People entering a cleanroom carry dust on their clothing. A factory needs an air shower: a walk-through chamber, set in the cleanroom's wall, that blows filtered air over people before they go on. Two people pass at a time, in gowns and overshoes.

In normal use only one of its two doors may open at a time, and neither while air is blowing. If power fails, or someone presses an emergency stop, both doors must come free at once. People must be able to see through each door.

Walls may close in both outer sides, so all service is done from inside the chamber or from above. The air is reused, not drawn from the building. Inside and out, the shower is wiped with 70% isopropanol. The room is at 5 to 35 °C.

| Need | Target or limit |
|---|---|
| Yearly volume | 300 |
| Wall opening (given) | 1460 mm wide, 2115 mm high, flat floor |
| Length along the passage, doors shut, over handles | at most 1800 mm |
| Free length inside, between handles | at least 1150 mm |
| Free walking width, doors fully open | at least 700 mm |
| Standing height | at least 1900 mm |
| Step up from the building's floor | at most 70 mm |
| People on the floor | 200 kg together |
| Mass | at most 500 kg |
| Air speed leaving the jets | at least 20 m/s |
| Aim of each jet | at least 15° each way |
| Final filter (given, stocked on site) | EN 1822 H14 panel, 610 x 610 x 120 mm, rated 1000 m³/h at 220 Pa |
| Blowing time | settable up to 60 s |
| Push on an open door against its end of travel | 300 N at the free edge |
| Supply (given) | 380 V three-phase, neutral and earth, from above |

---

**What the wall opening leaves**

The opening fixes the body at 1440 x 2100 mm, with 10 mm of play a side and 15 above. Everything else shares that room. The hard loads are two people on the floor (200 kg, 1962 N), a 300 N push on an open door, and air pressure on large thin walls.

**Where the air plant goes**

| Choice | Alternative | At the brief's limits | Result |
|---|---|---|---|
| Blowers and filters in two side cabinets | All in the roof | 2115 − 1900 − 55 (floor) = 160 mm; a 120 mm filter leaves 40 for a blower | Does not fit |
| Blow from both sides | One side, one filter | 18 jets need 916 m³/h at 20 m/s and 1145 at 25; the panel is rated 1000 | No margin on the filter, and people must turn |
| Doors open outward | One door inward | 1150 standing length + 700 leaf = 1850 mm | Over 1800 |
| Folded sheet that carries itself | Frame of 40 x 40 x 2 tube | 2.4 kg/m x 29 m (eight posts, eight rails) = 70 kg more | Takes most of the mass margin, and still needs the skins |

Each cabinet is 280 mm deep, and its wall panels stand 15 mm proud of the jambs. That leaves a chamber 850 mm wide. From the wall face outward, the 295 mm is used up by the nozzle (70.5), a gap (17.5), the filter (120), its squeezed gasket (4), the pressure box (65) and the space behind it (18). A nozzle tilted to 22° still clears the filter by some 10 mm.

Two shelves divide each cabinet. The blower stands in the lowest bay, the filter in the middle one, and electrics or cables run in the top one.

**Getting the jet speed**

I design for 25 m/s, to keep a margin over 20. Eighteen nozzles of 30 mm bore pass 18 x 707 mm² x 25 m/s = 0.318 m³/s, or 573 m³/h a side. They stand three by three, at heights of 758, 1088 and 1418 mm.

- Jet pressure is ½ x 1.2 x 25² = 375 Pa. I allow 220 Pa for a loaded filter and 30 for the prefilter. The blower's slotted outlet (0.0098 m²) takes up to ½ x 1.2 x 16.3² = 159, so 784 Pa in all.
- The wheel is 280 mm across at 2800 rpm, so its tip runs at 41 m/s. 784 Pa is 0.39 of ρu², which backward-curved blades can reach; this wheel's curve must still be measured.
- The air power is 0.159 m³/s x 784 Pa = 125 W a side. The motor takes 650 W.

Air returns through a perforated panel at floor level and a prefilter. That panel comes off with two screws. The nozzle panel comes off with four, and the final filter then comes out into the chamber once its four clamp screws are undone.

**Thin walls under pressure**

The nozzle panel is 1176 x 990 mm, and 375 Pa pushes it into the chamber with 437 N. Four ribs cross it. They hook behind one jamb, and four ears on the panel, in line with them, are screwed to the other, so nothing has to be reached from behind. Hat sections bonded inside the outer skins hold these flat without weld marks.

**The floor**

The tread is 2 mm sheet on eight channels 53 mm high, at 160 mm pitch. If one channel took both people at mid-span, it would see 1962 x 880 / 4 / 2240 mm³ = 193 MPa, under the 210 at which 304 yields. The channels hang on two base trays that stand on ten levelling feet. The tread lies 55 mm up, in two steps of 32 and 23.

**Doors that must let go**

Each leaf is 870 x 1933 x 45 mm: two steel pans bonded to honeycomb, with two panes. Its hollow seal is 14 mm high in a 12 mm gap, so it is squeezed by 2. It meets the floor's riser, the jamb stops and the end wall of the ceiling tray.

A bolt can jam when someone leans on the door. I use a magnet that lifts a floating armature by 3 mm. Without current, the armature's weight (0.4 kg) and two springs drop it. The emergency stop's two contacts break the feeds of the fan contactor and the locks directly, whatever the controller does.

A concealed closer shuts each door. At 100° its slider meets a buffer, and the arm holds the door. A 300 N push gives 300 x 872 / 112 = 2.3 kN in the arm. The slider pulls 13 mm below the arm's middle, so the section at the pin hole, 18 x 8 mm, sees 2336 x 13 / 192 mm³ = 158 MPa of bending and another 16 of pull. The hub, cut by the spindle's square hole and a recess, may be loaded higher still. That is too near the 210 MPa at which 304 yields, so the arm is cut from duplex 1.4462, which is dearer but holds to 450.

**Pieces and processes at 300 a year**

No press die pays for large panels at this volume, so most pieces are laser-cut and folded. That asks for open bends, constant gauge and corners with a small gap.

| Family | Material | Process |
|---|---|---|
| Tread 2.0, base trays 1.2, shells, panels, roof and door pans 1.0 mm | Stainless steel 304 | Laser, brake; passivated |
| Hat stiffeners 0.8 mm | Stainless steel 304 | Laser, brake |
| Return panels | Stainless steel 304 | Turret punch (1932 holes each), brake |
| Jamb stops, conduits, sleeves | Stainless steel 304 | Sawn tube |
| Blower inlet rings | Stainless steel 304 | Spun |
| Fan wheels | Aluminium 5052 | Laser, rolled blades, welded, balanced |
| Closer sliders | Acetal | Milled |
| Closer arms | Duplex stainless steel 1.4462 | Laser, milled; pin welded in |
| Indicator lenses | Polycarbonate | Milled |
| Indicator bezels | ABS | Injection moulded, for their snap tongues and lens seats |
| Panel gaskets | Foam | Laser or die cut |

**Bought parts**

Filters, motors, eyeball nozzles, hinges, closers, locks, handles, glass, door seals, honeycomb, feet and switchgear are bought.

**Order of assembly**

1. Weld the base, cabinets and roof, each with its nuts and studs. Bolt the cabinets to the base and the roof to the cabinets, and seal the seams.
2. Slide in the blowers on rubber mounts.
3. Hang the doors on hinges that adjust by 2 mm each way; fit closers and locks.
4. Fit the electrics and close the roof.
5. From the chamber, fit the return and upper panels, then filters, nozzle panels and the service hatch.

**Check against the brief**

| Target | Verdict |
|---|---|
| 300 a year | The processes suit it; the hours per shower aren't worked out yet, and must be |
| Wall opening | Met: body 1440 x 2102 over the roof's screw heads. The cable gland rises 27 mm above the roof, 70 mm from the exit end, so the wall must stand clear of it; its place is to be asked of the buyer |
| Length ≤ 1800 | Met: 1600 over handles |
| Free length ≥ 1150 | Met: 1410 − 2 x 60 = 1290 |
| Walking width ≥ 700 | Met: about 810 past an open leaf, 811 past the stop button |
| Standing height ≥ 1900 | Drawn at 1905, and 1903 under the lamp; that sag and folding stay within the last 3 mm isn't shown, and the ceiling's sag must be calculated |
| Step ≤ 70 | Met: 55; the opening's head leaves about 12 for levelling |
| 200 kg on the floor | To be tested: the channels hold by calculation, the base trays' inner walls are not proven, and must be worked out with both people beside one wall, midway between its feet |
| Mass ≤ 500 kg | Design figure 360 kg; the pieces may add up to about 414. To be weighed |
| Jets ≥ 20 m/s | To be tested; designed for 25 |
| Aim ≥ 15° | Met: 22° |
| Stocked filter | Met: 1.5 mm of play a side |
| Blowing time, interlock, release of the doors | To be tested with the controller's program, and with someone leaning on a locked door |
| 300 N door push | To be tested: in 304 the arm would come close to its yield, so it is duplex; slider, track and upper hinges are not proven, and need their own sums before release |
| Supply | Met: roof gland, lockable isolator, 10 A breaker for 2 x 1.3 + 0.4 = 3 A |
| View through each door | Met: 610 x 1150 mm of clear glass |
| Service from inside or above | Filters, blowers and switchgear come out into the chamber. Closers and locks lie under a 1496 mm roof cover with some 15 mm to lift beneath the wall's head; its way out must be settled with the wall's place |
| Isopropanol, 5 to 35 °C | To be tested: acrylic lenses may craze, so the indicators' are polycarbonate, like the lamp's diffuser |

The standing height sets the roof. The ceiling hangs 25 mm below the roof box so that it runs flat to both door heads, and a box 140 mm high, for beams 138 deep, would leave only 1880 to stand in. So the box is 2100 − 55 − 1900 − 2 (lamp) − 25 − 3 (for sag and folding) = 115 mm high. That leaves 113 for the beams, and 105 each for the lifting lugs and the rating plate.

The lugs hoist the bare roof, about 36 kg or 353 N, and never the bolted-up shower. If one beam took all of it midway between its lugs, it would see 353 x 1180 / 4 / 7600 mm³ = 14 MPa. One lug alone, pulled 30 mm out from the beam, would see 353 x 30 / 4900 mm³ = 2 MPa.

Two weak spots remain. One presence sensor cannot tell which way a person walks, so the program must infer it from the doors. There is no filter gauge, so filters are changed by interval; whether the buyer needs a gauge is an open question to them.

design.py (build123d, millimetres) builds the pieces and their assembly, and ends with product, the parts list, where each made piece names the folder of its shop programs. Part 1 of 5:

FILE: design.py
"""Stainless steel cleanroom air shower for two persons: 18 nozzles, two blowers, two interlocked doors.

The right cabinet and the entry end are drawn; the left cabinet and the exit end are these turned half round.
"""
import math

from build123d import *


# Body
WIDTH, DEPTH, HEIGHT = 1440, 1500, 2100
POST_W, MIDDLE_WALL_W = 280, 530
ROOF_H, BASE_H, SILL_H = 115, 55, 32
REBATE = 45  # the door's seat, back from the posts' face
CEILING_DROP = 25  # below the headers
JAMB_STOP, JAMB_STOP_WALL = 15, 0.8
RATING_W, RATING_H, RATING_T, RATING_X = 148, 105, 0.5, -635
SKIN_R, PAN_R, DOOR_PAN_R = 3, 2, 4  # inside bend radii of base, walls and doors, of pans, and of a door's inner pan
EDGE_BREAK = 0.2  # on cut edges that a hand meets
CORNER_GAP, FILLED_GAP = 0.2, 0.4  # at a pan's closed corner, and at one that is welded with filler and ground
T, COVER_T, PLINTH_T, FLOOR_T = 1, 0.8, 1.2, 2  # sheet gauges
BRACKET_T, DOUBLER_T, GUSSET_T = 2, 3, 4  # plate gauges
SEAM, LIP, JAMB_D = 15, 20, 180  # flanges and the jamb's run behind the panels
SIDE_X, END_Y, ROOF_BASE = WIDTH / 2, DEPTH / 2, HEIGHT - ROOF_H
JAMB_X, POST_X, STOP_Y = SIDE_X - POST_W, SIDE_X - POST_W / 2, END_Y - REBATE
CABINET_H, BAY_W, CEILING = ROOF_BASE - BASE_H, DEPTH - 2 * JAMB_D, ROOF_BASE - CEILING_DROP
CEILING_PLAY = 0.5  # to the jambs and their stops
JAMB_STOP_L = CEILING - BASE_H - CEILING_PLAY

# Inside the base
BEARERS, BEARER_PITCH = 8, 160
BEARER_W, BEARER_H = 30, BASE_H - FLOOR_T
PLINTH_HAT_L, PLINTH_HAT_Y = 246, 190
GUSSET = (90, 130)
LEVELLER_AT, ANCHOR_AT = (42, 80), (74, 114)  # from a plinth's corner
SADDLE_L, SADDLE_W, SADDLE_H = POST_W - 3 * PLINTH_T, 40, 24  # across a plinth, over its middle foot
LEVELLER_D, LEVELLER_H = 50, 12
STEM_D, STEM_L = 10, 60
STEM_HOLE = 12  # also for an M10 floor anchor

# Inside cabinets and roof
HAT_W, HAT_H, HAT_FOOT, HAT_T = 32, SEAM - T, 14, 0.8  # section of the hat stiffeners
WALL_HAT_L, WALL_HAT_PITCH = 460, (507, 310)
ROOF_HAT_L, ROOF_HAT_Y = 860, 260
ROOF_WINDOW, ROOF_WINDOW_R = (865, 1120), 20  # opens the ceiling to the roof box
CLEAT_L, CLEAT_W, CLEAT_H = 170, 42, 30
CLEAT_PITCH, CLEAT_BOLT_IN = 140, 28
SIDE_CLEAT_L, SIDE_CLEAT_Y = 50, (-530, -320, 320, 530)
FLOAT_HOLE = 8  # for M6 between weldments
STILE_W, STILE_H, CHANNEL_T = 40, 24, 1.5
BEAD = 5  # of sealant
BEAM_X, BEAM_W, BEAM_H = JAMB_X, 50, ROOF_H - COVER_T - T
BEAM_HOLE_Z, HEAD_PLATE_W = 50, 76
COVER_JOINT_X, MIDDLE_COVER_T, COVER_Z = 465, 0.6, HEIGHT - COVER_T
LIFT_LUG_W, LIFT_LUG_H, LIFT_FOOT = 60, 105, 25
LIFT_HOLE, LIFT_Y = 26, 590

# Chamber walls
PANEL_L, PANEL_D, PANEL_GAP, CEILING_GAP = 1376, 15, 4, 2
NOZZLE_PANEL_L, NOZZLE_PANEL_H, NOZZLE_PANEL_D = 1176, 990, 13
NOZZLE_PITCH, PLENUM_Z = (432, 330), 1088
WALL_X = JAMB_X - PANEL_D
RETURN_H = PLENUM_Z - NOZZLE_PANEL_H / 2 - PANEL_GAP - BASE_H
UPPER_H = CEILING - CEILING_GAP - PLENUM_Z - NOZZLE_PANEL_H / 2 - PANEL_GAP
RETURN_Z, UPPER_Z = BASE_H + RETURN_H / 2, CEILING - CEILING_GAP - UPPER_H / 2
GRILLE_Z, GRILLE_HOLE = 326, 6.5
GRILLE_PITCH, GRILLE_COUNT = (12, 10.5), (69, 28)
TAB_Y, TAB_W, TAB_H, TAB_HOLE = 653, 30, 24, 14

# Behind the chamber walls
PIN_Y, PIN_IN = 500, 8  # self-clinching pins that locate a panel's far edge
PIN_D, PIN_H, PIN_HOLE = 4, 8, 4.5
LUG_L, LUG_W = 40, 12  # takes the screw under an upper panel's ledge
CEILING_SEAL_T, CEILING_SEAL_W = 3, 12  # on an upper panel's top edge
SEAT_ROW = NOZZLE_PANEL_H / 2 + PANEL_GAP - TAB_HOLE
GASKET_T, GASKET_GAP, GASKET_W = 8, 5, 18  # the nozzle panel's: free, squeezed, wide
RIB_L, RIB_H, RIB_RETURN, RIB_ROWS = BAY_W - 10, 50, 12, (-450, -165, 165, 450)
RIB_HOLE, RIB_HOLE_PITCH, RIB_HOLES = 25, 50, 20
RIB_END_L, HOOK_L, HOOK_LEAD = 30, 17, (7, 3)
EAR_L, EAR_W, EAR_HOLE = 40, 20, 12
PANEL_SWING = 3  # degrees about its hooks, until the nozzle panel can slide off them
PREFILTER_L, PREFILTER_H, PREFILTER_T, PREFILTER_RIM = 860, 325, 15, 15
PREFILTER_GASKET, PREFILTER_GAP = 3, 2  # free, squeezed
RAIL_H, RAIL_FOOT, RAIL_PLAY = PREFILTER_T + PREFILTER_GAP, 13, 0.4
RAIL_STUDS = [(-300, 14), (300, 14)]
KEEPER_L, KEEPER_W = 36, 16
SENSOR_Z, SENSOR_D, SENSOR_L = 548, 18, 48

# Nozzle: z runs from the panel's face into the plenum
RIM_D, RIM_H = 155, 2.6
DISH_MOUTH_D, DISH_FLOOR_D, DISH_DEPTH = 138, 96, 30
BORE, SPOUT_ROOT_D, SPOUT_Z = 30, 45, 4
BALL_D, BALL_Z = 70, 46
NOZZLE_T, NOZZLE_HOLE, SEAT_D = 0.5, 145, 62.8
BALL_BACK, BALL_INLET, NOZZLE_TILT = 70.5, 44, 22
NECK_D, NECK_L, NECK_PITCH = 144, 10, 2
CAGE_HOLE, CAGE_DEPTH = 67, 59
RING_D, RING_BORE, RING_T = 80, 66, 3

# Air path
PLENUM_H, DIVIDER_H, STRIP_W = 926, 40, 36
DIVIDER_PLAY = 1  # across and along, in each post; the sealant closes it
SHELF_LOW, SHELF_HIGH = PLENUM_Z - PLENUM_H / 2, PLENUM_Z + PLENUM_H / 2
HEPA, HEPA_D, HEPA_RIM = 610, 120, 20  # EN 1822 panel filter 610 x 610 x 120
HEPA_GASKET, HEPA_GAP, HEPA_GASKET_W = 6, 4, 12  # free, squeezed, wide
BOX_W, BOX_D, BOX_FOOT_D = HEPA + 3, 65, 160  # its walls stand close behind the gasket
BOX_X, BOX_H, LEDGE_H = SIDE_X - SEAM - 3, (PLENUM_H + BOX_W) / 2, (PLENUM_H - HEPA) / 2
BOX_HAT_L = 600
CLAMP_PITCH, CLAMP_W, CLAMP_H = (648, 576), 31, 14
FILTER_LUG_L, FILTER_LUG_W, FILTER_LUG_H = 96, 36, 30
STAY_W, STAY_L = 50, (PLENUM_H - CLAMP_PITCH[1]) / 2  # it laps half of an upper filter lug
SLEEVE_D, SLEEVE_WALL, SLEEVE_L = 10, 1.5, 90  # the clamps are screwed down hard on these, which sets the gasket's squeeze

# Blower: z runs from the scroll's back toward the chamber
FAN_RPM, FAN_WATTS = 2800, 480  # at the rotor, of the 650 that the motor takes
BLOWER_X, BLOWER_Z = 690, 320
SCROLL_W, SCROLL_T, SCROLL_EDGE = 130, 1.5, 8
SCROLL_BACK_T = 2.5  # the motor rocks on it at about twice its running speed
SCROLL_R, SCROLL_STEP = 207, 16  # the radius falls by one step in each quarter turn
TONGUE_R, TONGUE_ANGLE = 13, 50
OUTLET_H, OUTLET_L, OUTLET_RIM = 260, 100, 18
OUTLET_X = SCROLL_R + SCROLL_STEP / 2 - OUTLET_L / 2
COLLAR_T, COLLAR_GAP = 10, 7.5  # free, squeezed
SPIGOT_H = SHELF_LOW - T - BLOWER_Z - OUTLET_H - COLLAR_GAP
GUARD_T, GUARD_PITCH, GUARD_R = 2.5, 10, 110  # its rings are square in section
GUARD_D, GUARD_EAR, GUARD_SPOKES, SPOKE_W = 250, 22, 12, 4
OUTLET_SLOT, OUTLET_ROWS = 8, 3
MOUNT_D, MOUNT_H, MOUNT_PLATE = 20, 20, 2
MOUNT_PITCH, MOUNT_IN = 300, 20
FOOT_L, FOOT_W, FOOT_DROP = 350, 36, BLOWER_Z - BASE_H - MOUNT_H
WHEEL_D, EYE_D = 280, 200
WHEEL_W, WHEEL_T, WHEEL_Z = 66, 2, 48
BLADES, BLADE_R, BLADE_CENTRE = 9, 200, 117
BLADE_START, BLADE_SWEEP = 22, 20  # degrees
MOTOR_D, MOTOR_L, MOTOR_BASE, MOTOR_BOLTS = 138, 100, 22, 115
ROTOR_FLANGE_D, ROTOR_FLANGE_T, ROTOR_BOLTS = 176, 8, 158
INLET_D, INLET_BOLTS, INLET_HOLE = 332, 310, 290
THROAT_D, BELL_R = 192, 14
THROAT_L = SCROLL_W + SCROLL_T - WHEEL_Z - WHEEL_W  # it ends 2 within the shroud
WEDGE_T = 2.2  # a pair of DIN 25201 wedge-locking washers

# Door: x from the hinge edge, y from the outer face inward, z from the lower edge
DOOR_GAP, DOOR_Z = 5, 38
DOOR_W, DOOR_H, DOOR_T = 2 * (JAMB_X - DOOR_GAP), 1933, 45
STEP = 12  # in the edge, for the seal
EDGE_T = DOOR_T - STEP
SEAL_T, SEAL_R = 14, 6
SEAL_WALL, SEAL_RIB, SEAL_VENT = 0.6, 4, 3
DOOR_OPEN, DOOR_SWING = (95, 90), 100
WINDOW_W, WINDOW_H, WINDOW_R = 650, 1190, 55
WINDOW_Z, BORDER = 1212, 20
PANE_T, PANE_INSET, SKIN_INSET = 4, 12, 6
GLAZING_PROUD, GLAZING_T = 2, 8
HANDLE_X, HANDLE_Z = 810, 1060
HANDLE_L, HANDLE_W, HANDLE_H = 400, 40, 60
HANDLE_FOOT, HANDLE_BAR = 22, 14
OUTER_HANDLE_H, HANDLE_SEAT = 50, 20
SPACER_D, SPACER_WALL = 16, 3
EDGE_PLATE_L, EDGE_PLATE_W, EDGE_PLATE_T = 132, 22, 2
EDGE_PLATE_Z, EDGE_SCREWS = 893, 112
MAGNET_D, MAGNET_DROP = 16, 20
REED_OFFSET, REED_STUDS = 10, 40  # off the magnet's axis, where its field runs along the reed
REED_Z = DOOR_Z + EDGE_PLATE_Z - MAGNET_DROP + REED_OFFSET

# Hinges; the upper two share the closer arm's pull when the door is pushed against its wide stop
HINGE_L, HINGE_W, HINGE_T = 120, 80, 4
KNUCKLE, HINGE_PIN, HINGE_LIFT = 16, 10, 38
HINGE_Z = (200, DOOR_H - 475, DOOR_H - 150)  # the middle one's backing stays clear of the upper divider's sealant
HINGE_HOLES = [(x, y) for x in (16, 31) for y in (12, 48)]
BACKING_W, BACKING_L, BACKING_T, BACKING_AT = 30, 110, 5, (23.5, HINGE_L / 4)
HINGE_FLOAT = 9  # holes in the post: leaf and backing clamp it between them, and the door is set by 2 each way
PIVOT = (-JAMB_X + DOOR_GAP / 2, -END_Y - KNUCKLE / 2)

# Closer
SPINDLE = (-272, -725)
ARM_L, ARM_T = 290, 8
ARM_HUB_D, ARM_TIP_D = 36, 30
ARM_Z = (DOOR_Z + DOOR_H + ROOF_BASE - ARM_T) / 2
SPINDLE_D, TANG, TANG_HOLE = 22, 14, 14.1
ARM_RECESS_D, ARM_RECESS, ARM_WASHER_T = 25, 2.5, 2  # for the washer under the spindle's screw
TANG_END = ARM_RECESS + 0.3  # short of the washer, which draws the arm against the spindle's shoulder
TRACK_L, TRACK_W, TRACK_H, TRACK_LIP, BUFFER_L = 345, 18, 14, 2, 5
ARM_PIN, ARM_PIN_L, SLIDER_BORE = 12, 22, 12.1
SLIDER_L, SLIDER_W, SLIDER_H, SLIDER_R = 36, TRACK_W - 0.3, TRACK_H - T - 0.3, 1
CLOSER_L, CLOSER_W, CLOSER_H = 280, 70, 45
CLOSER_MID, CLOSER_BOLTS = (100, 14), (302, 44)

# Lock
ARMATURE_L, ARMATURE_W, ARMATURE_T = 320, 22, 8
ARMATURE_AT = (696, 18)
ARMATURE_LIFT = 3  # the gap to the magnet, set on the hung door by two height screws
ARMATURE_REST = ROOF_BASE - DOOR_Z - DOOR_H - ARMATURE_T - ARMATURE_LIFT
KEEP_L, ARMATURE_SCREWS, HEIGHT_SCREWS, HEIGHT_SCREW_L = 270, 300, 200, 8
CASE_L, CASE_W, CASE_BAR, CASE_D = 280, 14, 12, 63
GUIDE_D, GUIDE_L = 6, 36
SHEAR_D, SHEAR_TIP, SHEAR_H, SHEAR_PLAY, SHEAR_PITCH = 16, 10, 2, 1.5, 240
SPRING_D, SPRING_WIRE, SPRING_L = 8.5, 0.5, 20  # 32 long when free, 0.15 N/mm
LOCK_L, LOCK_W, LOCK_H, LOCK_BOLTS = 290, 28, 35, 308
LOCK_AT = (ARMATURE_AT[0] - DOOR_W / 2, ARMATURE_AT[1] - END_Y)
HEAD_Z = ROOF_BASE + T + DOUBLER_T  # where closer and lock stand

# Indicators and lamp
INDICATOR_W, INDICATOR_H, INDICATOR_T, INDICATOR_Z = 138, 58, 4, 1792
LENS_W, LENS_H, LENS_PITCH, LENS_R = 41, 32, 54, 1
FIELD, FIELD_SUNK = (107, 42), 0.5
INDICATOR_BODY, INDICATOR_PLUG = (124, 44, 14), (0, -6)
INDICATOR_SCREWS, INDICATOR_BOSS, BOSS_D = 108, 12, 6
BEZEL_WALL, SKIRT_T, BARB_L, DRAFT = 2, 1.4, 24, 1
TONGUE_ROOT, TONGUE_TIP, TONGUE_SLIT, BARB_PLAY = 9, 0.5, 1, 0.2
BAFFLE_T, BAFFLE_H = 1.2, 11
LENS_T, LENS_PLAY, LENS_LEDGE = 2, 0.6, 2
LENS_SEAT, BEZEL_RELIEF = (LENS_W + 3, LENS_H + 3), INDICATOR_T - BEZEL_WALL
LENS_Z = INDICATOR_T - FIELD_SUNK - LENS_T
LAMP_D, LAMP_TRIM_T, DIFFUSER_D = 135, 2, 110
LAMP_HOLE, LAMP_H, LAMP_CLIP_T, DIFFUSER_RIM = 120, 30, 0.5, 1.5

# Controls on the right upper panel
PCB_T, STANDOFF_H = 1.6, 10
KEYPAD, KEYPAD_AT = (110, 80), (-415, -62.5)
KEYPAD_SCREWS, KEYPAD_PLUG = (56, 70), (0, -32)
DISPLAY_AT, DISPLAY_WINDOW = (0, 16), (28, 22)
KEY_PITCH, KEY_Y = 28, -20
KEY_HOLE, FILM_T = 18, 0.2  # a finger bends the film through the hole onto the switch
SPEAKER_AT, SPEAKER_TAGS = (KEYPAD_AT[0], 77.5), (0, 31, -16)
SPEAKER_W, SPEAKER_CONE, SPEAKER_SCREWS = 66, 56, 53
SPEAKER_GAP, SPEAKER_GASKET_T = 8, 10
STOP_AT, STOP_POLES, STOP_CHANNEL_W = (-520, -102.5), (10, 38), 56
STOP_HOLE = 22.3  # IEC 60947-5-1
STOP_ENTRY_Z, STOP_TRAVEL = -39, 5
HATCH, HATCH_AT, HATCH_RIM = (880, 320), (100, -12.5), 20  # before the switchgear; it carries no wire, and the panel stays on
HATCH_PITCH, HATCH_COUNT = (286, 300), (4, 2)
HATCH_GASKET_T, HATCH_GAP = 1.5, 1  # free, squeezed

# Isolator in the exit's hinge post, below the 1900 of EN 60204-1
SWITCH_Z, SWITCH_W, SWITCH_D = INDICATOR_Z, 50, 62
SWITCH_PLATE_T, SWITCH_SHAFT, SWITCH_SCREWS = 5, 6, (36, 36)
SWITCH_POLES, SWITCH_ENTRY_Z = 5, -46

# Mounting plate: x toward the entry, y up, z toward the chamber
PLATE_L, PLATE_H, PLATE_T, PLATE_SCREWS = 980, 330, 1.5, (496, 300)
PLATE_X, PLATE_Z = 688, 1760
CONTROLLER, CONTROLLER_AT = (140, 100), (250, 0)
CONTROLLER_SCREWS = ((65, 90), (3, 2))  # pitch, count
CONTROLLER_PLUGS = {"J1": (-70, 7), "J2": (-28, 50), "J3": (30, 50), "J4": (70, 18), "J5": (70, -12), "J6": (-38, -50), "J7": (20, -50), "J8": (46, -50)}  # their mouths
DIN_L, DIN_X, RAIL_SCREW_IN = 320, -55, 10  # EN 60715 rails 35 x 7.5
TERMINAL_RAIL_L, TERMINAL_X = 150, -325
DUCT_W, DUCT_H, DUCT_WALL, DUCT_BEAD = 40, 60, 1.5, 0.6
DUCT_Y, DUCT_L, DUCT_SCREWS = 105, 336, 200
SIDE_DUCT_L, SIDE_DUCT_X = 2 * DUCT_Y + DUCT_W, DIN_X - (DUCT_L + DUCT_W) / 2 - 2

# Rail modules: width, height, depth, nose, shoulder, poles
DIN_SIZES = {
    "End stop": (8, 45, 30, 30, 22, 0),
    "Main breaker": (71.2, 85, 68, 45, 44, 4),
    "Control breaker": (17.8, 85, 68, 45, 44, 1),
    "Contactor": (45, 58, 73, 34.8, 51.1, 5),
    "Motor breaker": (45, 90, 76, 45, 50, 4),  # the fourth is its auxiliary contact
    "Power supply": (40, 90, 100, 70, 70, 4),
    "Terminal": (5.2, 47.7, 42, 33.4, 31.5, 1),
    "Earth terminal": (5.2, 47.7, 42, 33.4, 31.5, 1)}
DIN_ROW = ["End stop", "Main breaker", "Contactor", "Motor breaker", "Motor breaker", "Control breaker", "Power supply", "End stop"]
TERMINAL_GROUPS = {"left": (3, 3), "feeder": (4, 1), "right": (3, 1), "bonds": (0, 2)}  # from the top: live and earth terminals
TERMINAL_ROW = ["End stop", *[name for live, earth in TERMINAL_GROUPS.values() for name in ["Terminal"] * live + ["Earth terminal"] * earth], "End stop"]

# Cable ways
CONDUIT_D, CONDUIT_WALL, CONDUIT_L, SEAL_RIM = 25, 0.8, PLENUM_H + 2 * SEAM, 3
CABLE_X, CABLE_Y, CROSSING_Y, EXIT_POST_Y = 670, 460, 420, 620
MAINS_GLAND, REED_CABLE, REED_GLAND = (POST_X, 680), (480, -700), 12
MAINS_CABLE_D, MOTOR_CABLE_D, WRAPPED_LEAD_D, SIGNAL_CABLE_D = 8.8, 6.4, 8, 4.3
MOTOR_OUTLET, REED_OUTLET = (-8, 0, -11), (7, 0, 5)
LOCK_OUTLET, LAMP_OUTLET = (-110, LOCK_W / 2 + 4, 14), (0, -LAMP_HOLE / 2 + 1, 18)
TIE_MOUNT, TIE_MOUNT_H, TIE_PITCH = 25, 6, 140
SOCKET_Z, SOCKET_BRACKET_W = 520, 36
SOCKET_THREAD, SOCKET_NOSE, SOCKET_BACK = 16, 10, 27  # the motors' M12 power sockets, IEC 61076-2-111
SHELF_EARTH_AT, ROOF_EARTH_AT = (560, 0), (560, 320)
PANEL_EARTH_AT, PLATE_EARTH_AT = (545, -72.5), (TERMINAL_X, -135)

# Holes by thread size
CLEAR = {3: 3.4, 4: 4.5, 5: 5.5, 6: 6.6, 8: 9}
SINK = {3: 6.72, 4: 8.96, 5: 11.2}  # for ISO 10642 heads
CLINCH_HOLE = {3: 4.2, 4: 5.4, 5: 6.4, 6: 8.7}
WELD_NUT_HOLE = {6: 8, 10: 12.5}  # for the collars of DIN 929 nuts
PITCH = {3: 0.5, 4: 0.7, 5: 0.8, 6: 1, 8: 1.25, 10: 1.5}

UP, DOWN = (Align.CENTER, Align.CENTER, Align.MIN), (Align.CENTER, Align.CENTER, Align.MAX)
FLIP, HALF_TURN = Rot(180, 0, 0), Rot(0, 0, 180)
TO_X, TO_FRONT, TO_REAR = Location(Plane.YZ), Location(Plane.XZ), Rot(-90, 0, 0)
TO_CHAMBER = HALF_TURN * TO_X


def grid(pitch, count=(2, 2), at=(0, 0)):
    return [(at[0] + (i - (count[0] - 1) / 2) * pitch[0], at[1] + (j - (count[1] - 1) / 2) * pitch[1]) for i in range(count[0]) for j in range(count[1])]


def pair(apart, at=(0, 0)):
    return grid((apart, 0), (2, 1), at)


def circle(d, count=4, start=45):
    return [(d / 2 * math.cos(a), d / 2 * math.sin(a)) for a in (math.radians(start + 360 * k / count) for k in range(count))]


def in_plan(frames, *points):
    """The x and y of each point in each frame."""
    return [tuple((frame * Pos(*at)).position)[:2] for frame in frames for at in points]


def door_place(angle):
    return Pos(*PIVOT, DOOR_Z) * Rot(0, 0, -angle) * Pos(DOOR_GAP / 2, KNUCKLE / 2)


def slider_x(angle):
    """Where the closer's slider stands in its track when the door is open by that angle."""
    spindle = (door_place(angle).inverse() * Pos(*SPINDLE)).position
    return spindle.X + math.sqrt(ARM_L**2 - (spindle.Y - EDGE_T / 2) ** 2)


def arm_angle(angle):
    slider = (door_place(angle) * Pos(slider_x(angle), EDGE_T / 2)).position
    return math.degrees(math.atan2(slider.Y - SPINDLE[1], slider.X - SPINDLE[0]))


TRACK_START = slider_x(DOOR_SWING) - SLIDER_L / 2 - BUFFER_L
TRACK_X, TRACK_MOUTH = TRACK_START + TRACK_L / 2, TRACK_START + TRACK_L - SLIDER_L / 2 - 1
NOZZLES = grid(NOZZLE_PITCH, (3, 3))
EAR_SCREWS = [(-NOZZLE_PANEL_L / 2 - EAR_HOLE, y) for y in RIB_ROWS]
HATCH_SCREWS = grid(HATCH_PITCH, HATCH_COUNT)
CLEATS = [Pos(POST_X, T - END_Y), Pos(SIDE_X - T, 0) * Rot(0, 0, 90), Pos(POST_X, END_Y - T) * HALF_TURN]
SIDE_CLEATS = [Pos(0, y) * CLEATS[1] for y in SIDE_CLEAT_Y]
CLEAT_HOLES, SIDE_CLEAT_HOLES = pair(CLEAT_PITCH, (0, CLEAT_BOLT_IN)), [(0, CLEAT_BOLT_IN)]
CLEAT_BOLTS = in_plan(CLEATS, *CLEAT_HOLES) + in_plan(SIDE_CLEATS, *SIDE_CLEAT_HOLES)
MOUNTS = [(BLOWER_X - plate - MOUNT_IN, way * MOUNT_PITCH / 2) for plate in (-SCROLL_BACK_T, SCROLL_W) for way in (-1, 1)]
PLINTH_CORNERS = [Pos(POST_X, 0, BASE_H - PLINTH_T - GUSSET_T / 2) * turn * Pos(-POST_W / 2, -END_Y, -GUSSET_T / 2) for turn in (Location(), FLIP, HALF_TURN * FLIP, HALF_TURN)]
CORNER_FEET, MIDDLE_FOOT = in_plan(PLINTH_CORNERS, LEVELLER_AT), (JAMB_X + LEVELLER_AT[0], 0)
LEVELLERS, ANCHORS = [*CORNER_FEET, MIDDLE_FOOT], in_plan(PLINTH_CORNERS, ANCHOR_AT)
HANDLE_BOLTS = [HANDLE_Z + way * (HANDLE_L - HANDLE_FOOT) / 2 for way in (-1, 1)]
CLOSER_STUDS = grid(CLOSER_BOLTS, at=(SPINDLE[0] + CLOSER_MID[0], SPINDLE[1] + CLOSER_MID[1]))
COVER_L, SIDE_COVER_W = DEPTH - 4, SIDE_X - COVER_JOINT_X - 3
SIDE_COVER_X = COVER_JOINT_X + 1 + SIDE_COVER_W / 2
COVER_SCREW_Y = (-690, -230, 230, 690)
BEAM_SCREW_X, FASCIA_SCREW_X = (COVER_JOINT_X - 12, COVER_JOINT_X + 12), SIDE_X - 11
END_SCREWS = grid((440, DEPTH - 22))
COVER_SCREWS = [(way * BEAM_SCREW_X[0], y) for way in (-1, 1) for y in COVER_SCREW_Y] + END_SCREWS
SIDE_COVER_SCREWS = [(x, y) for x in (BEAM_SCREW_X[1], FASCIA_SCREW_X) for y in COVER_SCREW_Y]
ROOF_HOLES = [MAINS_GLAND, (CABLE_X, CROSSING_Y), (-CABLE_X, CROSSING_Y), (CABLE_X, -CROSSING_Y), (-CABLE_X, EXIT_POST_Y)]
BEAM_HOLES = [(-CROSSING_Y, CROSSING_Y), (-EXIT_POST_Y, -CROSSING_Y)]  # those in use in the right and in the left beam
EDGE_HOLES = grid((0, EDGE_SCREWS), (1, 2))
KEYS = grid((KEY_PITCH, 0), (4, 1), (0, KEY_Y))
PINS = grid((2 * (WALL_X + PIN_IN), 2 * PIN_Y))


# ---------------------------------------------------------------- Sheet metal features

def folded(points, t, r=None):
    """Section of a folded or spun sheet. The points run along one face, the metal lies to their left; r is the inside radius."""
    face = [Vector(p) for p in points]
    ways = [(b - a).normalized() for a, b in zip(face, face[1:])]
    lefts = [Vector(-w.Y, w.X) for w in ways]
    back = [p + (a + b) * (t / (1 + a.dot(b))) for p, a, b in zip(face, lefts[:1] + lefts, lefts + lefts[-1:])]
    with BuildSketch() as section:
        Polygon(*face, *back[::-1], align=None)
        for k in range(1, len(face) - 1):
            outer, inner = (face[k], back[k]) if ways[k - 1].cross(ways[k]).Z > 0 else (back[k], face[k])
            fillet(section.vertices().sort_by_distance(inner)[0], r or t)
            fillet(section.vertices().sort_by_distance(outer)[0], (r or t) + t)
    return section.sketch


def pan(length, width, depth, t, lips=(0, 0), closed=True, r=PAN_R, gap=CORNER_GAP):
    """A floor on z = 0 with four walls folded up, and lips folded in along x or along y. In a closed corner one wall laps the other's edge."""
    bend = r + t
    with BuildPart() as part:
        Box(length - 2 * bend, width - 2 * bend, t, align=UP)
        for turn, run, reach, lip, other_lip in ((0, length, width / 2, *lips), (90, width, length / 2, *lips[::-1])):
            lapped = run < 2 * reach
            with BuildPart(mode=Mode.PRIVATE) as wall:
                top = depth - bend if lip else depth
                extrude(Plane.YZ * folded([(reach - bend - t, 0), (reach, 0), (reach, top)], t, r), run / 2 - bend, both=True)
                if closed:
                    with Locations((0, reach - t / 2, bend)):
                        Box(run - (2 * (t + gap) if lapped else 0), t, (depth - bend if lapped and other_lip else top) - bend, align=UP)
                if lip:
                    extrude(Plane.YZ * folded([(reach, top - t), (reach, depth), (reach - lip, depth)], t, r), run / 2 - bend, both=True)
            with Locations(Rot(0, 0, turn), Rot(0, 0, turn + 180)):
                add(wall.part)
    return part.part


def break_edges(edges, size):
    """Brushed to a small chamfer; size 0 leaves them as the laser cuts them."""
    if size:
        chamfer(edges, size)


def end_edges(part, axis):
    """The outlines of a piece's two ends along that axis."""
    faces = part.faces().filter_by(axis).sort_by(axis)
    return faces[0].outer_wire().edges() + faces[-1].outer_wire().edges()


def cut_edges(part, t):
    """The long edges of a folded piece's cut faces, which are as wide as the sheet is thick."""
    narrow = part.faces().filter_by(GeomType.PLANE).filter_by(lambda f: 2 * f.area < t * f.outer_wire().length)
    return narrow.edges().filter_by(GeomType.LINE).filter_by(lambda e: e.length > SEAM)


def hat(length):
    """A stiffener along x that stands on z = 0."""
    leg = [(HAT_W / 2 - HAT_T, HAT_H - HAT_T), (HAT_W / 2 - HAT_T, 0), (HAT_W / 2 + HAT_FOOT, 0)]
    with BuildPart() as part:
        extrude(Plane.YZ * folded([(-y, z) for y, z in leg[::-1]] + leg, HAT_T, T), length / 2, both=True)
    return part.part


def channel(wide, high, length):
    """A stiffener along y whose web lies on z = 0."""
    with BuildPart() as part:
        extrude(Plane.XZ * folded([(-wide / 2, high), (-wide / 2, 0), (wide / 2, 0), (wide / 2, high)], CHANNEL_T), length / 2, both=True)
    return part.part


def blank(length, width, t, holes=(), d=0, corner=1):
    """A flat plate on z = 0 with one size of hole."""
    with BuildPart() as part:
        with BuildSketch():
            RectangleRounded(length, width, corner)
            if holes:
                with Locations(*holes):
                    Circle(d / 2, mode=Mode.SUBTRACT)
        extrude(amount=t)
    return part.part


def ring(outside, bore, t, holes=(), d=0):
    with BuildPart() as part:
        with BuildSketch():
            Circle(outside / 2)
            Circle(bore / 2, mode=Mode.SUBTRACT)
            if holes:
                with Locations(*holes):
                    Circle(d / 2, mode=Mode.SUBTRACT)
        extrude(amount=t)
    return part.part


def frame(length, width, rim, t):
    with BuildPart() as part:
        with BuildSketch():
            Rectangle(length, width)
            Rectangle(length - 2 * rim, width - 2 * rim, mode=Mode.SUBTRACT)
        extrude(amount=t)
    return part.part


# ---------------------------------------------------------------- Base

def make_floor():
    """The tread, stepped down at each end to a sill; the door's seal bears on the riser."""
    end = [(END_Y - LIP, 0), (END_Y, 0), (END_Y, SILL_H), (STOP_Y, SILL_H), (STOP_Y, BASE_H)]
    with BuildPart() as part:
        extrude(Plane.YZ * folded(end + [(-y, z) for y, z in end[::-1]], FLOOR_T, SKIN_R), JAMB_X, both=True)
        with Locations(*[(*at, BASE_H) for at in PINS]):
            Hole(PIN_HOLE / 2, FLOOR_T)
    return part.part


def make_floor_bearer(edge=EDGE_BREAK):  # a channel with end tabs
    with BuildPart() as part:
        add(pan(2 * JAMB_X, BEARER_H, BEARER_W, PLINTH_T, closed=False))
        break_edges(cut_edges(part, PLINTH_T).filter_by(Axis.X), edge)
    return part.part


def make_plinth(edge=EDGE_BREAK):
    """A tray, open below; the floor's bearers brace its inner wall."""
    with BuildPart() as part:
        add(pan(POST_W, DEPTH, BASE_H, PLINTH_T, r=SKIN_R, gap=FILLED_GAP), rotation=(180, 0, 0))
        break_edges(cut_edges(part, PLINTH_T), edge)
        with Locations(*[(x - POST_X, y) for x, y in CLEAT_BOLTS + MOUNTS]):
            Hole(WELD_NUT_HOLE[6] / 2, PLINTH_T)
        with Locations(*[(x - POST_X, y) for x, y in LEVELLERS + ANCHORS]):
            Hole(STEM_HOLE / 2, PLINTH_T)
    return part.part


def make_floor_sealant():
    """Fills the groove between the tread's edge, x = 0, and the plinth's bend from sill to sill. Across the bay it stands up as a dam behind the return panel, and meets the cabinet's bead."""
    bend = SKIN_R + PLINTH_T
    with BuildPart() as part:
        with BuildSketch(Plane.XZ):
            Rectangle(bend, FLOOR_T, align=(Align.MIN, Align.MAX))
            with Locations((bend, -bend)):
                Circle(bend, mode=Mode.SUBTRACT)
        extrude(amount=STOP_Y, both=True)
        Box(T + BEAD, BAY_W, BEAD, align=(Align.MIN, Align.CENTER, Align.MIN))
    return part.part


def make_plinth_stiffener(edge=EDGE_BREAK):  # beside the blower's mounts
    with BuildPart() as part:
        add(hat(PLINTH_HAT_L))
        break_edges(cut_edges(part, HAT_T), edge)
    return part.part


def make_plinth_gusset():
    """Leads a levelling foot's load into both walls at a plinth's corner, which is the origin."""
    bend, (wide, long) = SKIN_R + PLINTH_T, GUSSET
    with BuildPart() as part:
        with BuildSketch():
            with Locations((bend, bend)):
                RectangleRounded(wide, long, 4, align=(Align.MIN, Align.MIN))
            with Locations(LEVELLER_AT):
                Circle(WELD_NUT_HOLE[STEM_D] / 2, mode=Mode.SUBTRACT)
            with Locations(ANCHOR_AT):
                Circle(STEM_HOLE / 2, mode=Mode.SUBTRACT)
            with Locations(Vector(CLEAT_BOLTS[0]) - Vector(JAMB_X, -END_Y)):  # clears the cleat's nut
                Circle(16 / 2, mode=Mode.SUBTRACT)
        extrude(amount=GUSSET_T)
    return part.part


def make_plinth_saddle():  # halves the span of the plinth's inner wall, on which the floor bearers hang
    with BuildPart() as part:
        add(pan(SADDLE_L, SADDLE_W, SADDLE_H, DOUBLER_T, closed=False, r=DOUBLER_T))
        with Locations((MIDDLE_FOOT[0] - POST_X, 0)):
            Hole(WELD_NUT_HOLE[STEM_D] / 2, DOUBLER_T)
    return part.part


def make_levelling_foot():  # turned from the suction bay by the socket in its stem
    with BuildPart() as part:
        Cylinder(LEVELLER_D / 2, LEVELLER_H, align=UP)
        chamfer(part.edges().sort_by(Axis.Z)[-1], LEVELLER_H - 3)
        Cylinder(STEM_D / 2, LEVELLER_H + STEM_L, align=UP)
        with BuildSketch(Plane.XY.offset(LEVELLER_H + STEM_L)):
            RegularPolygon(STEM_D / 4, 6, major_radius=False)
        extrude(amount=-6, mode=Mode.SUBTRACT)
    return part.part


def make_anchor_bung():  # keeps floor dust out of the suction bay until the levelled base is anchored
    with BuildPart() as part:
        Cylinder(STEM_HOLE / 2 + 0.2, 8, align=DOWN)
        chamfer(part.edges().sort_by(Axis.Z)[0], 1.5)
        Cylinder(STEM_HOLE / 2 + SEAL_RIM, SEAL_RIM, align=UP)
    return part.part


# ---------------------------------------------------------------- Cabinet

def shell(way, edge):
    """One sheet from the side seam round the corner and the post to the jamb; origin at the post's middle, the cabinet lies toward way * y."""
    side, half = END_Y - MIDDLE_WALL_W / 2, POST_W / 2
    outline = [(-half, JAMB_D), (-half, 0), (half, 0), (half, side), (half - SEAM, side)]
    with BuildPart() as part:
        extrude(folded([(x, way * y) for x, y in outline][::way], T, SKIN_R), CABINET_H, dir=(0, 0, 1))
        break_edges(end_edges(part, Axis.Z), edge)
        with Locations(Pos(-half, way * (END_Y - TAB_Y), PLENUM_Z - SEAT_ROW - BASE_H) * TO_X):
            Hole(CLEAR[6] / 2, T)
    return part.part


def make_latch_shell(edge=EDGE_BREAK):
    with BuildPart() as part:
        add(shell(1, edge))
        with Locations((0, 0, INDICATOR_Z - BASE_H)):
            Box(INDICATOR_BODY[0] + 0.4, 2 * T, INDICATOR_BODY[1] + 0.4, mode=Mode.SUBTRACT)
        with Locations(*[Pos(-POST_W / 2, EDGE_T / 2, REED_Z - BASE_H + z) * TO_X for z, _ in pair(REED_STUDS)]):
            Hole(3 / 2, T)
        with Locations(*[Pos(-POST_W / 2, END_Y + y, PLENUM_Z - BASE_H + z) * TO_X for y, z in EAR_SCREWS]):
            Hole(CLEAR[6] / 2, T)
    return part.part


def make_hinge_shell(edge=EDGE_BREAK):
    with BuildPart() as part:
        add(shell(-1, edge))
        with Locations(*[Pos(x - PIVOT[0] - POST_X, 0, DOOR_Z - BASE_H + z - drop) * TO_REAR for z in HINGE_Z for x, drop in HINGE_HOLES]):
            Hole(HINGE_FLOAT / 2, T)
    return part.part


def make_isolator_shell(edge=EDGE_BREAK):  # the hinge shell at the exit
    with BuildPart() as part:
        add(make_hinge_shell(edge))
        with Locations(Pos(0, 0, SWITCH_Z - BASE_H) * TO_REAR):
            Hole(SWITCH_SHAFT, T)
            with Locations(*grid(SWITCH_SCREWS)):
                Hole(CLEAR[4] / 2, T)
    return part.part


def make_middle_wall(edge=EDGE_BREAK):
    half = MIDDLE_WALL_W / 2
    with BuildPart() as part:
        extrude(folded([(-SEAM, -half), (0, -half), (0, half), (-SEAM, half)], T, SKIN_R), CABINET_H, dir=(0, 0, 1))
        break_edges(end_edges(part, Axis.Z), edge)
    return part.part


def divider(way):
    """A shelf that closes the plenum; its flanges point along way * z, into the bay. It has play in the posts, and a flange of its own on the middle wall."""
    half, notch = POST_W / 2 - T, SKIN_R + T + DIVIDER_PLAY
    with BuildPart() as part:
        with Locations((-DIVIDER_PLAY / 2, 0)):
            add(pan(2 * half - DIVIDER_PLAY, DEPTH - 2 * (T + DIVIDER_PLAY), DIVIDER_H, T, closed=False), rotation=(90 - 90 * way, 0, 0))
        with Locations((POST_W / 2, 0)):  # leaves notches for the side seams
            Box(2 * (SEAM + DIVIDER_PLAY), MIDDLE_WALL_W + 2 * notch, 2 * DIVIDER_H, mode=Mode.SUBTRACT)
        extrude(Plane.XZ * folded([(0, 0), (half, 0), (half, way * DIVIDER_H)][::way], T, PAN_R), MIDDLE_WALL_W / 2 - notch, both=True)
        with Locations((CABLE_X - POST_X, -CABLE_Y), (CABLE_X - POST_X, CABLE_Y)):
            Hole(CONDUIT_D / 2 + 0.15, T)
    return part.part


def make_lower_divider():
    with BuildPart() as part:
        add(divider(-1))
        with Locations(*[Pos(T - POST_W / 2, y, PLENUM_H / 2 - SEAT_ROW) * TO_X for y in (-TAB_Y, TAB_Y)]):
            Hole(CLINCH_HOLE[5] / 2, T)
        with Locations((BLOWER_X - SCROLL_W / 2 - POST_X, -OUTLET_X)):
            Box(SCROLL_W, OUTLET_L, 2 * T, mode=Mode.SUBTRACT)
    return part.part


def make_upper_divider():
    with BuildPart() as part:
        add(divider(1))
        with Locations((REED_CABLE[0] - POST_X, REED_CABLE[1])):
            Hole(REED_GLAND / 2 + 0.1, T)
    return part.part


def make_seat_strip():  # brings the divider's flange level with the jambs
    return blank(BAY_W - 0.4, STRIP_W, T)


def make_jamb_stile():  # backs the jamb's free edge, and takes the nozzle panel's screws or hooks
    with BuildPart() as part:
        add(channel(STILE_W, STILE_H, PLENUM_H))
        with Locations(*[(x + (BAY_W + STILE_W) / 2, y) for x, y in EAR_SCREWS]):
            Hole(CLINCH_HOLE[5] / 2, CHANNEL_T)
    return part.part


def make_wall_stiffener():  # keeps the skin flat under the plenum's pressure; bonded, so that no weld marks it
    return hat(WALL_HAT_L)


def cabinet_plan():
    """The room between a cabinet's walls and seams."""
    with BuildSketch() as plan:
        with Locations((POST_X, 0)):
            RectangleRounded(POST_W - 2 * T, DEPTH - 2 * T, SKIN_R)
        with Locations((SIDE_X, -MIDDLE_WALL_W / 2), (SIDE_X, MIDDLE_WALL_W / 2)):
            Rectangle(2 * SEAM, 2 * T, mode=Mode.SUBTRACT)
        fillet(plan.vertices().group_by(Axis.X)[-1].sort_by(Axis.Y)[1:-1], SKIN_R)
    return plan.sketch


def bead(plan):
    """Sealant along the edge of that plan."""
    with BuildPart() as part:
        with BuildSketch():
            add(plan)
            offset(amount=-BEAD, kind=Kind.INTERSECTION, mode=Mode.SUBTRACT)
        extrude(amount=BEAD)
    return part.part


def make_joint_sealant():  # runs along a cabinet's bolted seam with base or roof, and round the cleats
    with BuildSketch() as plan:
        add(cabinet_plan())
        with Locations(*CLEATS):
            Rectangle(CLEAT_L, 2 * CLEAT_W, mode=Mode.SUBTRACT)
        with Locations(*SIDE_CLEATS):
            Rectangle(SIDE_CLEAT_L, 2 * CLEAT_W, mode=Mode.SUBTRACT)
    with BuildPart() as part:
        add(bead(plan.sketch))
        with Locations((JAMB_X, 0)):
            Box(4 * BEAD, BAY_W, BEAD, align=UP, mode=Mode.SUBTRACT)
    return part.part


def make_plenum_sealant(y):  # closes a divider's joint with the wall panel at y, and its notches
    with BuildPart() as part:
        add(bead(cabinet_plan()))
        Box(2 * (SIDE_X - SEAM), BAY_W + 2 * STILE_W, BEAD, align=UP, mode=Mode.SUBTRACT)
        add(part.solids().sort_by_distance((SIDE_X, y, 0))[0], mode=Mode.REPLACE)
    return part.part


def make_conduit():  # takes the motor's or the sensor's cable through the plenum
    return ring(CONDUIT_D, CONDUIT_D - 2 * CONDUIT_WALL, CONDUIT_L)


def cleat(length, holes):
    """An angle welded inside a cabinet's wall, y = 0, and bolted to base or roof."""
    with BuildPart() as part:
        extrude(Plane.YZ * folded([(0, CLEAT_H), (0, 0), (CLEAT_W, 0)], BRACKET_T), length / 2, both=True)
        with Locations(*holes):
            Hole(FLOAT_HOLE / 2, BRACKET_T)
    return part.part


def make_cleat():
    return cleat(CLEAT_L, CLEAT_HOLES)


def make_side_cleat():  # with these the side wall has a bolt every 250 or less
    return cleat(SIDE_CLEAT_L, SIDE_CLEAT_HOLES)


def make_hinge_backing():  # tapped M5
    return blank(BACKING_W, BACKING_L, BACKING_T, [(x - BACKING_AT[0], y - BACKING_AT[1]) for x, y in HINGE_HOLES], 5, 2)


def make_pressure_box_back():
    half = BOX_W / 2
    with BuildPart() as part:
        extrude(folded([(-BOX_FOOT_D, -half), (0, -half), (0, half), (-BOX_FOOT_D, half)], T), BOX_H, dir=(0, 0, 1))
        with Locations((-BOX_D, 0, LEDGE_H)):
            Box(BOX_FOOT_D, BOX_W, BOX_H, align=(Align.MAX, Align.CENTER, Align.MIN), mode=Mode.SUBTRACT)
    return part.part


def make_pressure_box_front():  # the filter's ledge and seat
    steps = [(-T, BOX_H), (-BOX_D, BOX_H), (-BOX_D, LEDGE_H), (-BOX_FOOT_D, LEDGE_H), (-BOX_FOOT_D, 0)]
    with BuildPart() as part:
        extrude(Plane.XZ * folded(steps, T), BOX_W / 2 - T, both=True)
        fillet(part.edges().filter_by(Axis.Z).group_by(Axis.X)[-1], T)
        with BuildSketch(Plane.YZ.offset(-BOX_D)):
            with Locations((0, PLENUM_H / 2)):
                RectangleRounded(HEPA - 2 * HEPA_RIM, HEPA - 2 * HEPA_RIM, 3)
        extrude(amount=T, mode=Mode.SUBTRACT)
    return part.part


def make_box_stiffener():  # across the inside of the pressure box's back
    return hat(BOX_HAT_L)


def make_box_stay():  # ties a top corner of the pressure box to the upper divider, z = 0; its lap takes up their scatter in height
    with BuildPart() as part:
        extrude(Plane.YZ * folded([(LIP, 0), (0, 0), (0, -STAY_L)], CHANNEL_T), STAY_W / 2, both=True)
    return part.part


def make_filter_lug():  # welded along the pressure box's side, x = 0; it stands before the seat and guides the filter
    with BuildPart() as part:
        extrude(Plane.XZ * folded([(0, FILTER_LUG_L), (0, 0), (FILTER_LUG_H, 0)], DOUBLER_T), FILTER_LUG_W / 2, both=True)
        with Locations(((CLAMP_PITCH[0] - BOX_W) / 2, 0)):
            Hole(CLINCH_HOLE[6] / 2, DOUBLER_T)
    return part.part


def make_filter_sleeve():
    return ring(SLEEVE_D, SLEEVE_D - 2 * SLEEVE_WALL, SLEEVE_L)


def make_filter_clamp():  # a Z section that hooks over the filter's edge
    hook = (HEPA - CLAMP_PITCH[1]) / 2 + BRACKET_T
    with BuildPart() as part:
        extrude(Plane.YZ * folded([(hook - CLAMP_W, CLAMP_H), (hook - CLAMP_W, 0), (hook, 0), (hook, BRACKET_T - CLAMP_H)], BRACKET_T), CLAMP_PITCH[0] / 2 + 12, both=True)
        with Locations(*pair(CLAMP_PITCH[0])):
            Hole(CLEAR[6] / 2, BRACKET_T)
    return part.part


def make_hepa_frame():
    with BuildPart() as part:
        add(frame(HEPA, HEPA, HEPA_RIM, HEPA_D))
        with Locations((0, 0, 3)):  # the section is a channel, open outward
            add(frame(HEPA, HEPA, HEPA_RIM - 3, HEPA_D - 6), mode=Mode.SUBTRACT)
        with Locations(*grid((HEPA - HEPA_RIM, HEPA - HEPA_RIM))):  # corner keys
            Box(HEPA_RIM, HEPA_RIM, HEPA_D, align=UP)
    return part.part


def make_hepa_media():
    side, folds = HEPA - 2 * HEPA_RIM, 60
    crests = [(side * (k / folds - 0.5), 6 + (HEPA_D - 24) * (k % 2)) for k in range(folds + 1)]
    with BuildPart() as part:
        with BuildSketch(Plane.XZ):
            Polygon(*crests, *[(x, z + 12) for x, z in crests[::-1]], align=None)
        extrude(amount=side / 2, both=True)
    return part.part


def make_hepa_gasket():
    side = HEPA - HEPA_RIM + HEPA_GASKET_W
    return frame(side, side, HEPA_GASKET_W, HEPA_GASKET)


# ---------------------------------------------------------------- Chamber walls: x along the passage, y up, z from the face into the cabinet

def wall_panel(high, way):
    """A pan with two pin holes in the edge toward way * y."""
    with BuildPart() as part:
        add(pan(PANEL_L, high, PANEL_D, T))
        with Locations(*[Pos(x, way * high / 2, PIN_IN) * TO_FRONT for x in (-PIN_Y, PIN_Y)]):
            Hole(5 / 2, T)
    return part.part

def make_return_panel(sensor=False):
    """The staggered field is a pattern of bands, each of two rows of holes."""
    (across, rise), (columns, rows) = GRILLE_PITCH, GRILLE_COUNT
    wide, middle = across * (columns + 1), (0, GRILLE_Z - RETURN_Z)
    spots = [(x + math.copysign(across / 4, y), y) for x, y in grid(GRILLE_PITCH, (columns, 2))]
    band = Face(Wire.make_rect(wide, 2 * rise), [Wire.make_circle(GRILLE_HOLE / 2, Plane(spot)) for spot in spots])
    edge = RETURN_H / 2
    with BuildPart() as part:
        add(wall_panel(RETURN_H, -1))
        for x in (-TAB_Y, TAB_Y):  # screw tabs, with bend reliefs
            with Locations((x, edge, PANEL_D)):
                Box(TAB_W + 3 * T, 2 * T, 2 * (PAN_R + 2 * T), mode=Mode.SUBTRACT)
            extrude(Plane.YZ.offset(x) * folded([(edge + TAB_H, PANEL_D), (edge - T, PANEL_D), (edge - T, PANEL_D / 2)], T, PAN_R), TAB_W / 2, both=True)
            with Locations((x, edge + TAB_HOLE, PANEL_D)):
                Hole(CLEAR[6] / 2, T)
        if sensor:
            with Locations((0, SENSOR_Z - RETURN_Z)):
                Hole(SENSOR_D / 2 + 0.25, T)
        with Locations(middle):
            Box(wide, rows * rise, 2 * T, mode=Mode.SUBTRACT)
        extrude([Pos(*at) * band for at in grid((0, 2 * rise), (1, rows // 2), middle)], T, dir=(0, 0, 1), clean=False)
    return part.part


def make_sensor_return_panel():
    return make_return_panel(sensor=True)


def make_prefilter_frame():
    with BuildPart() as part:
        add(frame(PREFILTER_L, PREFILTER_H, PREFILTER_RIM, PREFILTER_T))
        add(make_prefilter_pad(), mode=Mode.SUBTRACT)
    return part.part


def make_prefilter_pad():  # crimped into the frame's channel
    with BuildPart() as part:
        with Locations((0, 0, PREFILTER_T / 2)):
            Box(PREFILTER_L - 2 * T, PREFILTER_H - 2 * T, PREFILTER_T - 2 * T)
    return part.part


def make_prefilter_gasket():
    return frame(PREFILTER_L - 2, PREFILTER_H - 2, RAIL_FOOT - 3, PREFILTER_GASKET)


def prefilter_seat(long):
    """A Z section along one side of the filter, whose edge is y = 0."""
    with BuildPart() as part:
        extrude(Plane.YZ * folded([(-RAIL_FOOT, 0), (T + RAIL_PLAY, 0), (T + RAIL_PLAY, RAIL_H), (24, RAIL_H)], T), long / 2, both=True)
    return part.part


def make_prefilter_rail():
    with BuildPart() as part:
        add(prefilter_seat(PREFILTER_L))
        with Locations(*[(*at, RAIL_H) for at in RAIL_STUDS]):
            Hole(4 / 2, T)
    return part.part


def make_prefilter_end_rail():
    return prefilter_seat(PREFILTER_H - 2 * RAIL_FOOT - 1)


def make_prefilter_keeper():
    return blank(KEEPER_W, KEEPER_L, BRACKET_T, [(0, KEEPER_L / 4)], CLEAR[4], 5)


def make_upper_panel():
    with BuildPart() as part:
        add(wall_panel(UPPER_H, 1))
        with Locations(*[Pos(x, -UPPER_H / 2, PANEL_D - LUG_W / 2) * TO_FRONT for x in (-TAB_Y, TAB_Y)]):
            Hole(CLEAR[4] / 2, T)
    return part.part


def make_panel_lug():  # tapped M4
    with BuildPart() as part:
        Box(LUG_L, LUG_W, LUG_W, align=UP)
        Hole(4 / 2)
    return part.part


def make_control_panel():
    with BuildPart() as part:
        add(make_upper_panel())
        with BuildSketch():
            with Locations(KEYPAD_AT):
                with Locations(DISPLAY_AT):
                    RectangleRounded(*DISPLAY_WINDOW, 2)
                with Locations(*KEYS):
                    Circle(KEY_HOLE / 2)
            with Locations(SPEAKER_AT):
                with HexLocations(3.5, 7, 6):
                    Circle(4 / 2)
            with Locations(*grid(KEYPAD_SCREWS, at=KEYPAD_AT), *grid((SPEAKER_SCREWS, SPEAKER_SCREWS), at=SPEAKER_AT)):
                Circle(CLINCH_HOLE[3] / 2)
            with Locations(STOP_AT):
                Circle(STOP_HOLE / 2)
            with Locations(HATCH_AT):
                RectangleRounded(*[size - 2 * HATCH_RIM for size in HATCH], 6)
                with Locations(*HATCH_SCREWS):
                    Circle(CLINCH_HOLE[4] / 2)
        extrude(amount=T, mode=Mode.SUBTRACT)
    return part.part


def make_service_hatch(edge=EDGE_BREAK):
    with BuildPart() as part:
        add(blank(*HATCH, T, HATCH_SCREWS, CLEAR[5], 6))
        break_edges(end_edges(part, Axis.Z), edge)
    return part.part


def make_hatch_gasket():
    with BuildPart() as part:
        add(blank(*HATCH, HATCH_GASKET_T, HATCH_SCREWS, CLEAR[5], 6))
        Box(*[size - 2 * HATCH_RIM for size in HATCH], HATCH_GASKET_T, align=UP, mode=Mode.SUBTRACT)
    return part.part


def make_ceiling_gasket():  # shuts the upper bay off from the chamber
    return blank(PANEL_L, CEILING_SEAL_W, CEILING_SEAL_T, pair(2 * PIN_Y), 5)


def make_speaker_gasket():
    return ring(SPEAKER_W, SPEAKER_CONE, SPEAKER_GASKET_T)


def make_stop_channel():  # leads a blow on the stop button to the panel's edges
    with BuildPart() as part:
        add(channel(STOP_CHANNEL_W, PANEL_D - 2 * T, UPPER_H - 2 * (PAN_R + T)))
        with Locations((0, STOP_AT[1])):
            Hole(STOP_HOLE / 2, CHANNEL_T)
    return part.part


def make_keypad_film():  # a clear overlay that seals the display's window and the keys
    return blank(KEYPAD[0] + 20, KEYPAD[1] + 20, FILM_T, corner=6)


def make_nozzle_panel():
    with BuildPart() as part:
        add(pan(NOZZLE_PANEL_L, NOZZLE_PANEL_H, NOZZLE_PANEL_D, T))
        with Locations(*NOZZLES):
            Hole(NOZZLE_HOLE / 2, T)
    return part.part


def panel_lip(length):
    """An angle laser-welded inside the nozzle panel's wall, whose outside is y = 0; the gasket lies on z = 0."""
    with BuildPart() as part:
        extrude(Plane.YZ * folded([(-T, PAN_R + T + GASKET_GAP - PANEL_D), (-T, 0), (-LIP, 0)], T), length / 2, both=True)
    return part.part


def make_panel_edge_lip():
    return panel_lip(NOZZLE_PANEL_L - 3 * T)


def make_panel_side_lip():
    return panel_lip(NOZZLE_PANEL_H - 2 * LIP - 0.4)


def make_panel_rib():  # spans the bay from jamb to jamb; its web is x = 0
    with BuildPart() as part:
        extrude(Plane.XZ * folded([(RIB_RETURN, RIB_H), (0, RIB_H), (0, 0), (LIP, 0)], T), RIB_L / 2, both=True)
        with BuildSketch(Plane.YZ):  # the air passes through to the upper and lower nozzles
            with Locations(*grid((RIB_HOLE_PITCH, 0), (RIB_HOLES, 1), (0, RIB_H / 2))):
                Circle(RIB_HOLE / 2)
        extrude(amount=T, mode=Mode.SUBTRACT)
    return part.part


def rib_end(*hook):
    """A plate under a rib's web, which ends at x = 0; y runs from the panel's back. Its nose carries the rib on under the side lip."""
    nose, high = (NOZZLE_PANEL_L - RIB_L) / 2 - PAN_R - T, PANEL_D - GASKET_GAP - 2 * T
    with BuildPart() as part:
        with BuildSketch() as outline:
            Polygon((-RIB_END_L, 0), (nose, 0), (nose, high), (0, high), *(hook or [(0, RIB_H)]), (-RIB_END_L, RIB_H), align=None)
            fillet(outline.vertices(), 2)
        extrude(amount=DOUBLER_T)
    return part.part


def make_rib_end():
    return rib_end()


def make_rib_hook():  # reaches behind the jamb's stile
    behind = PANEL_D + STILE_H
    return rib_end((0, behind), (HOOK_L - HOOK_LEAD[0], behind), (HOOK_L, behind + HOOK_LEAD[1]), (HOOK_L, RIB_H))
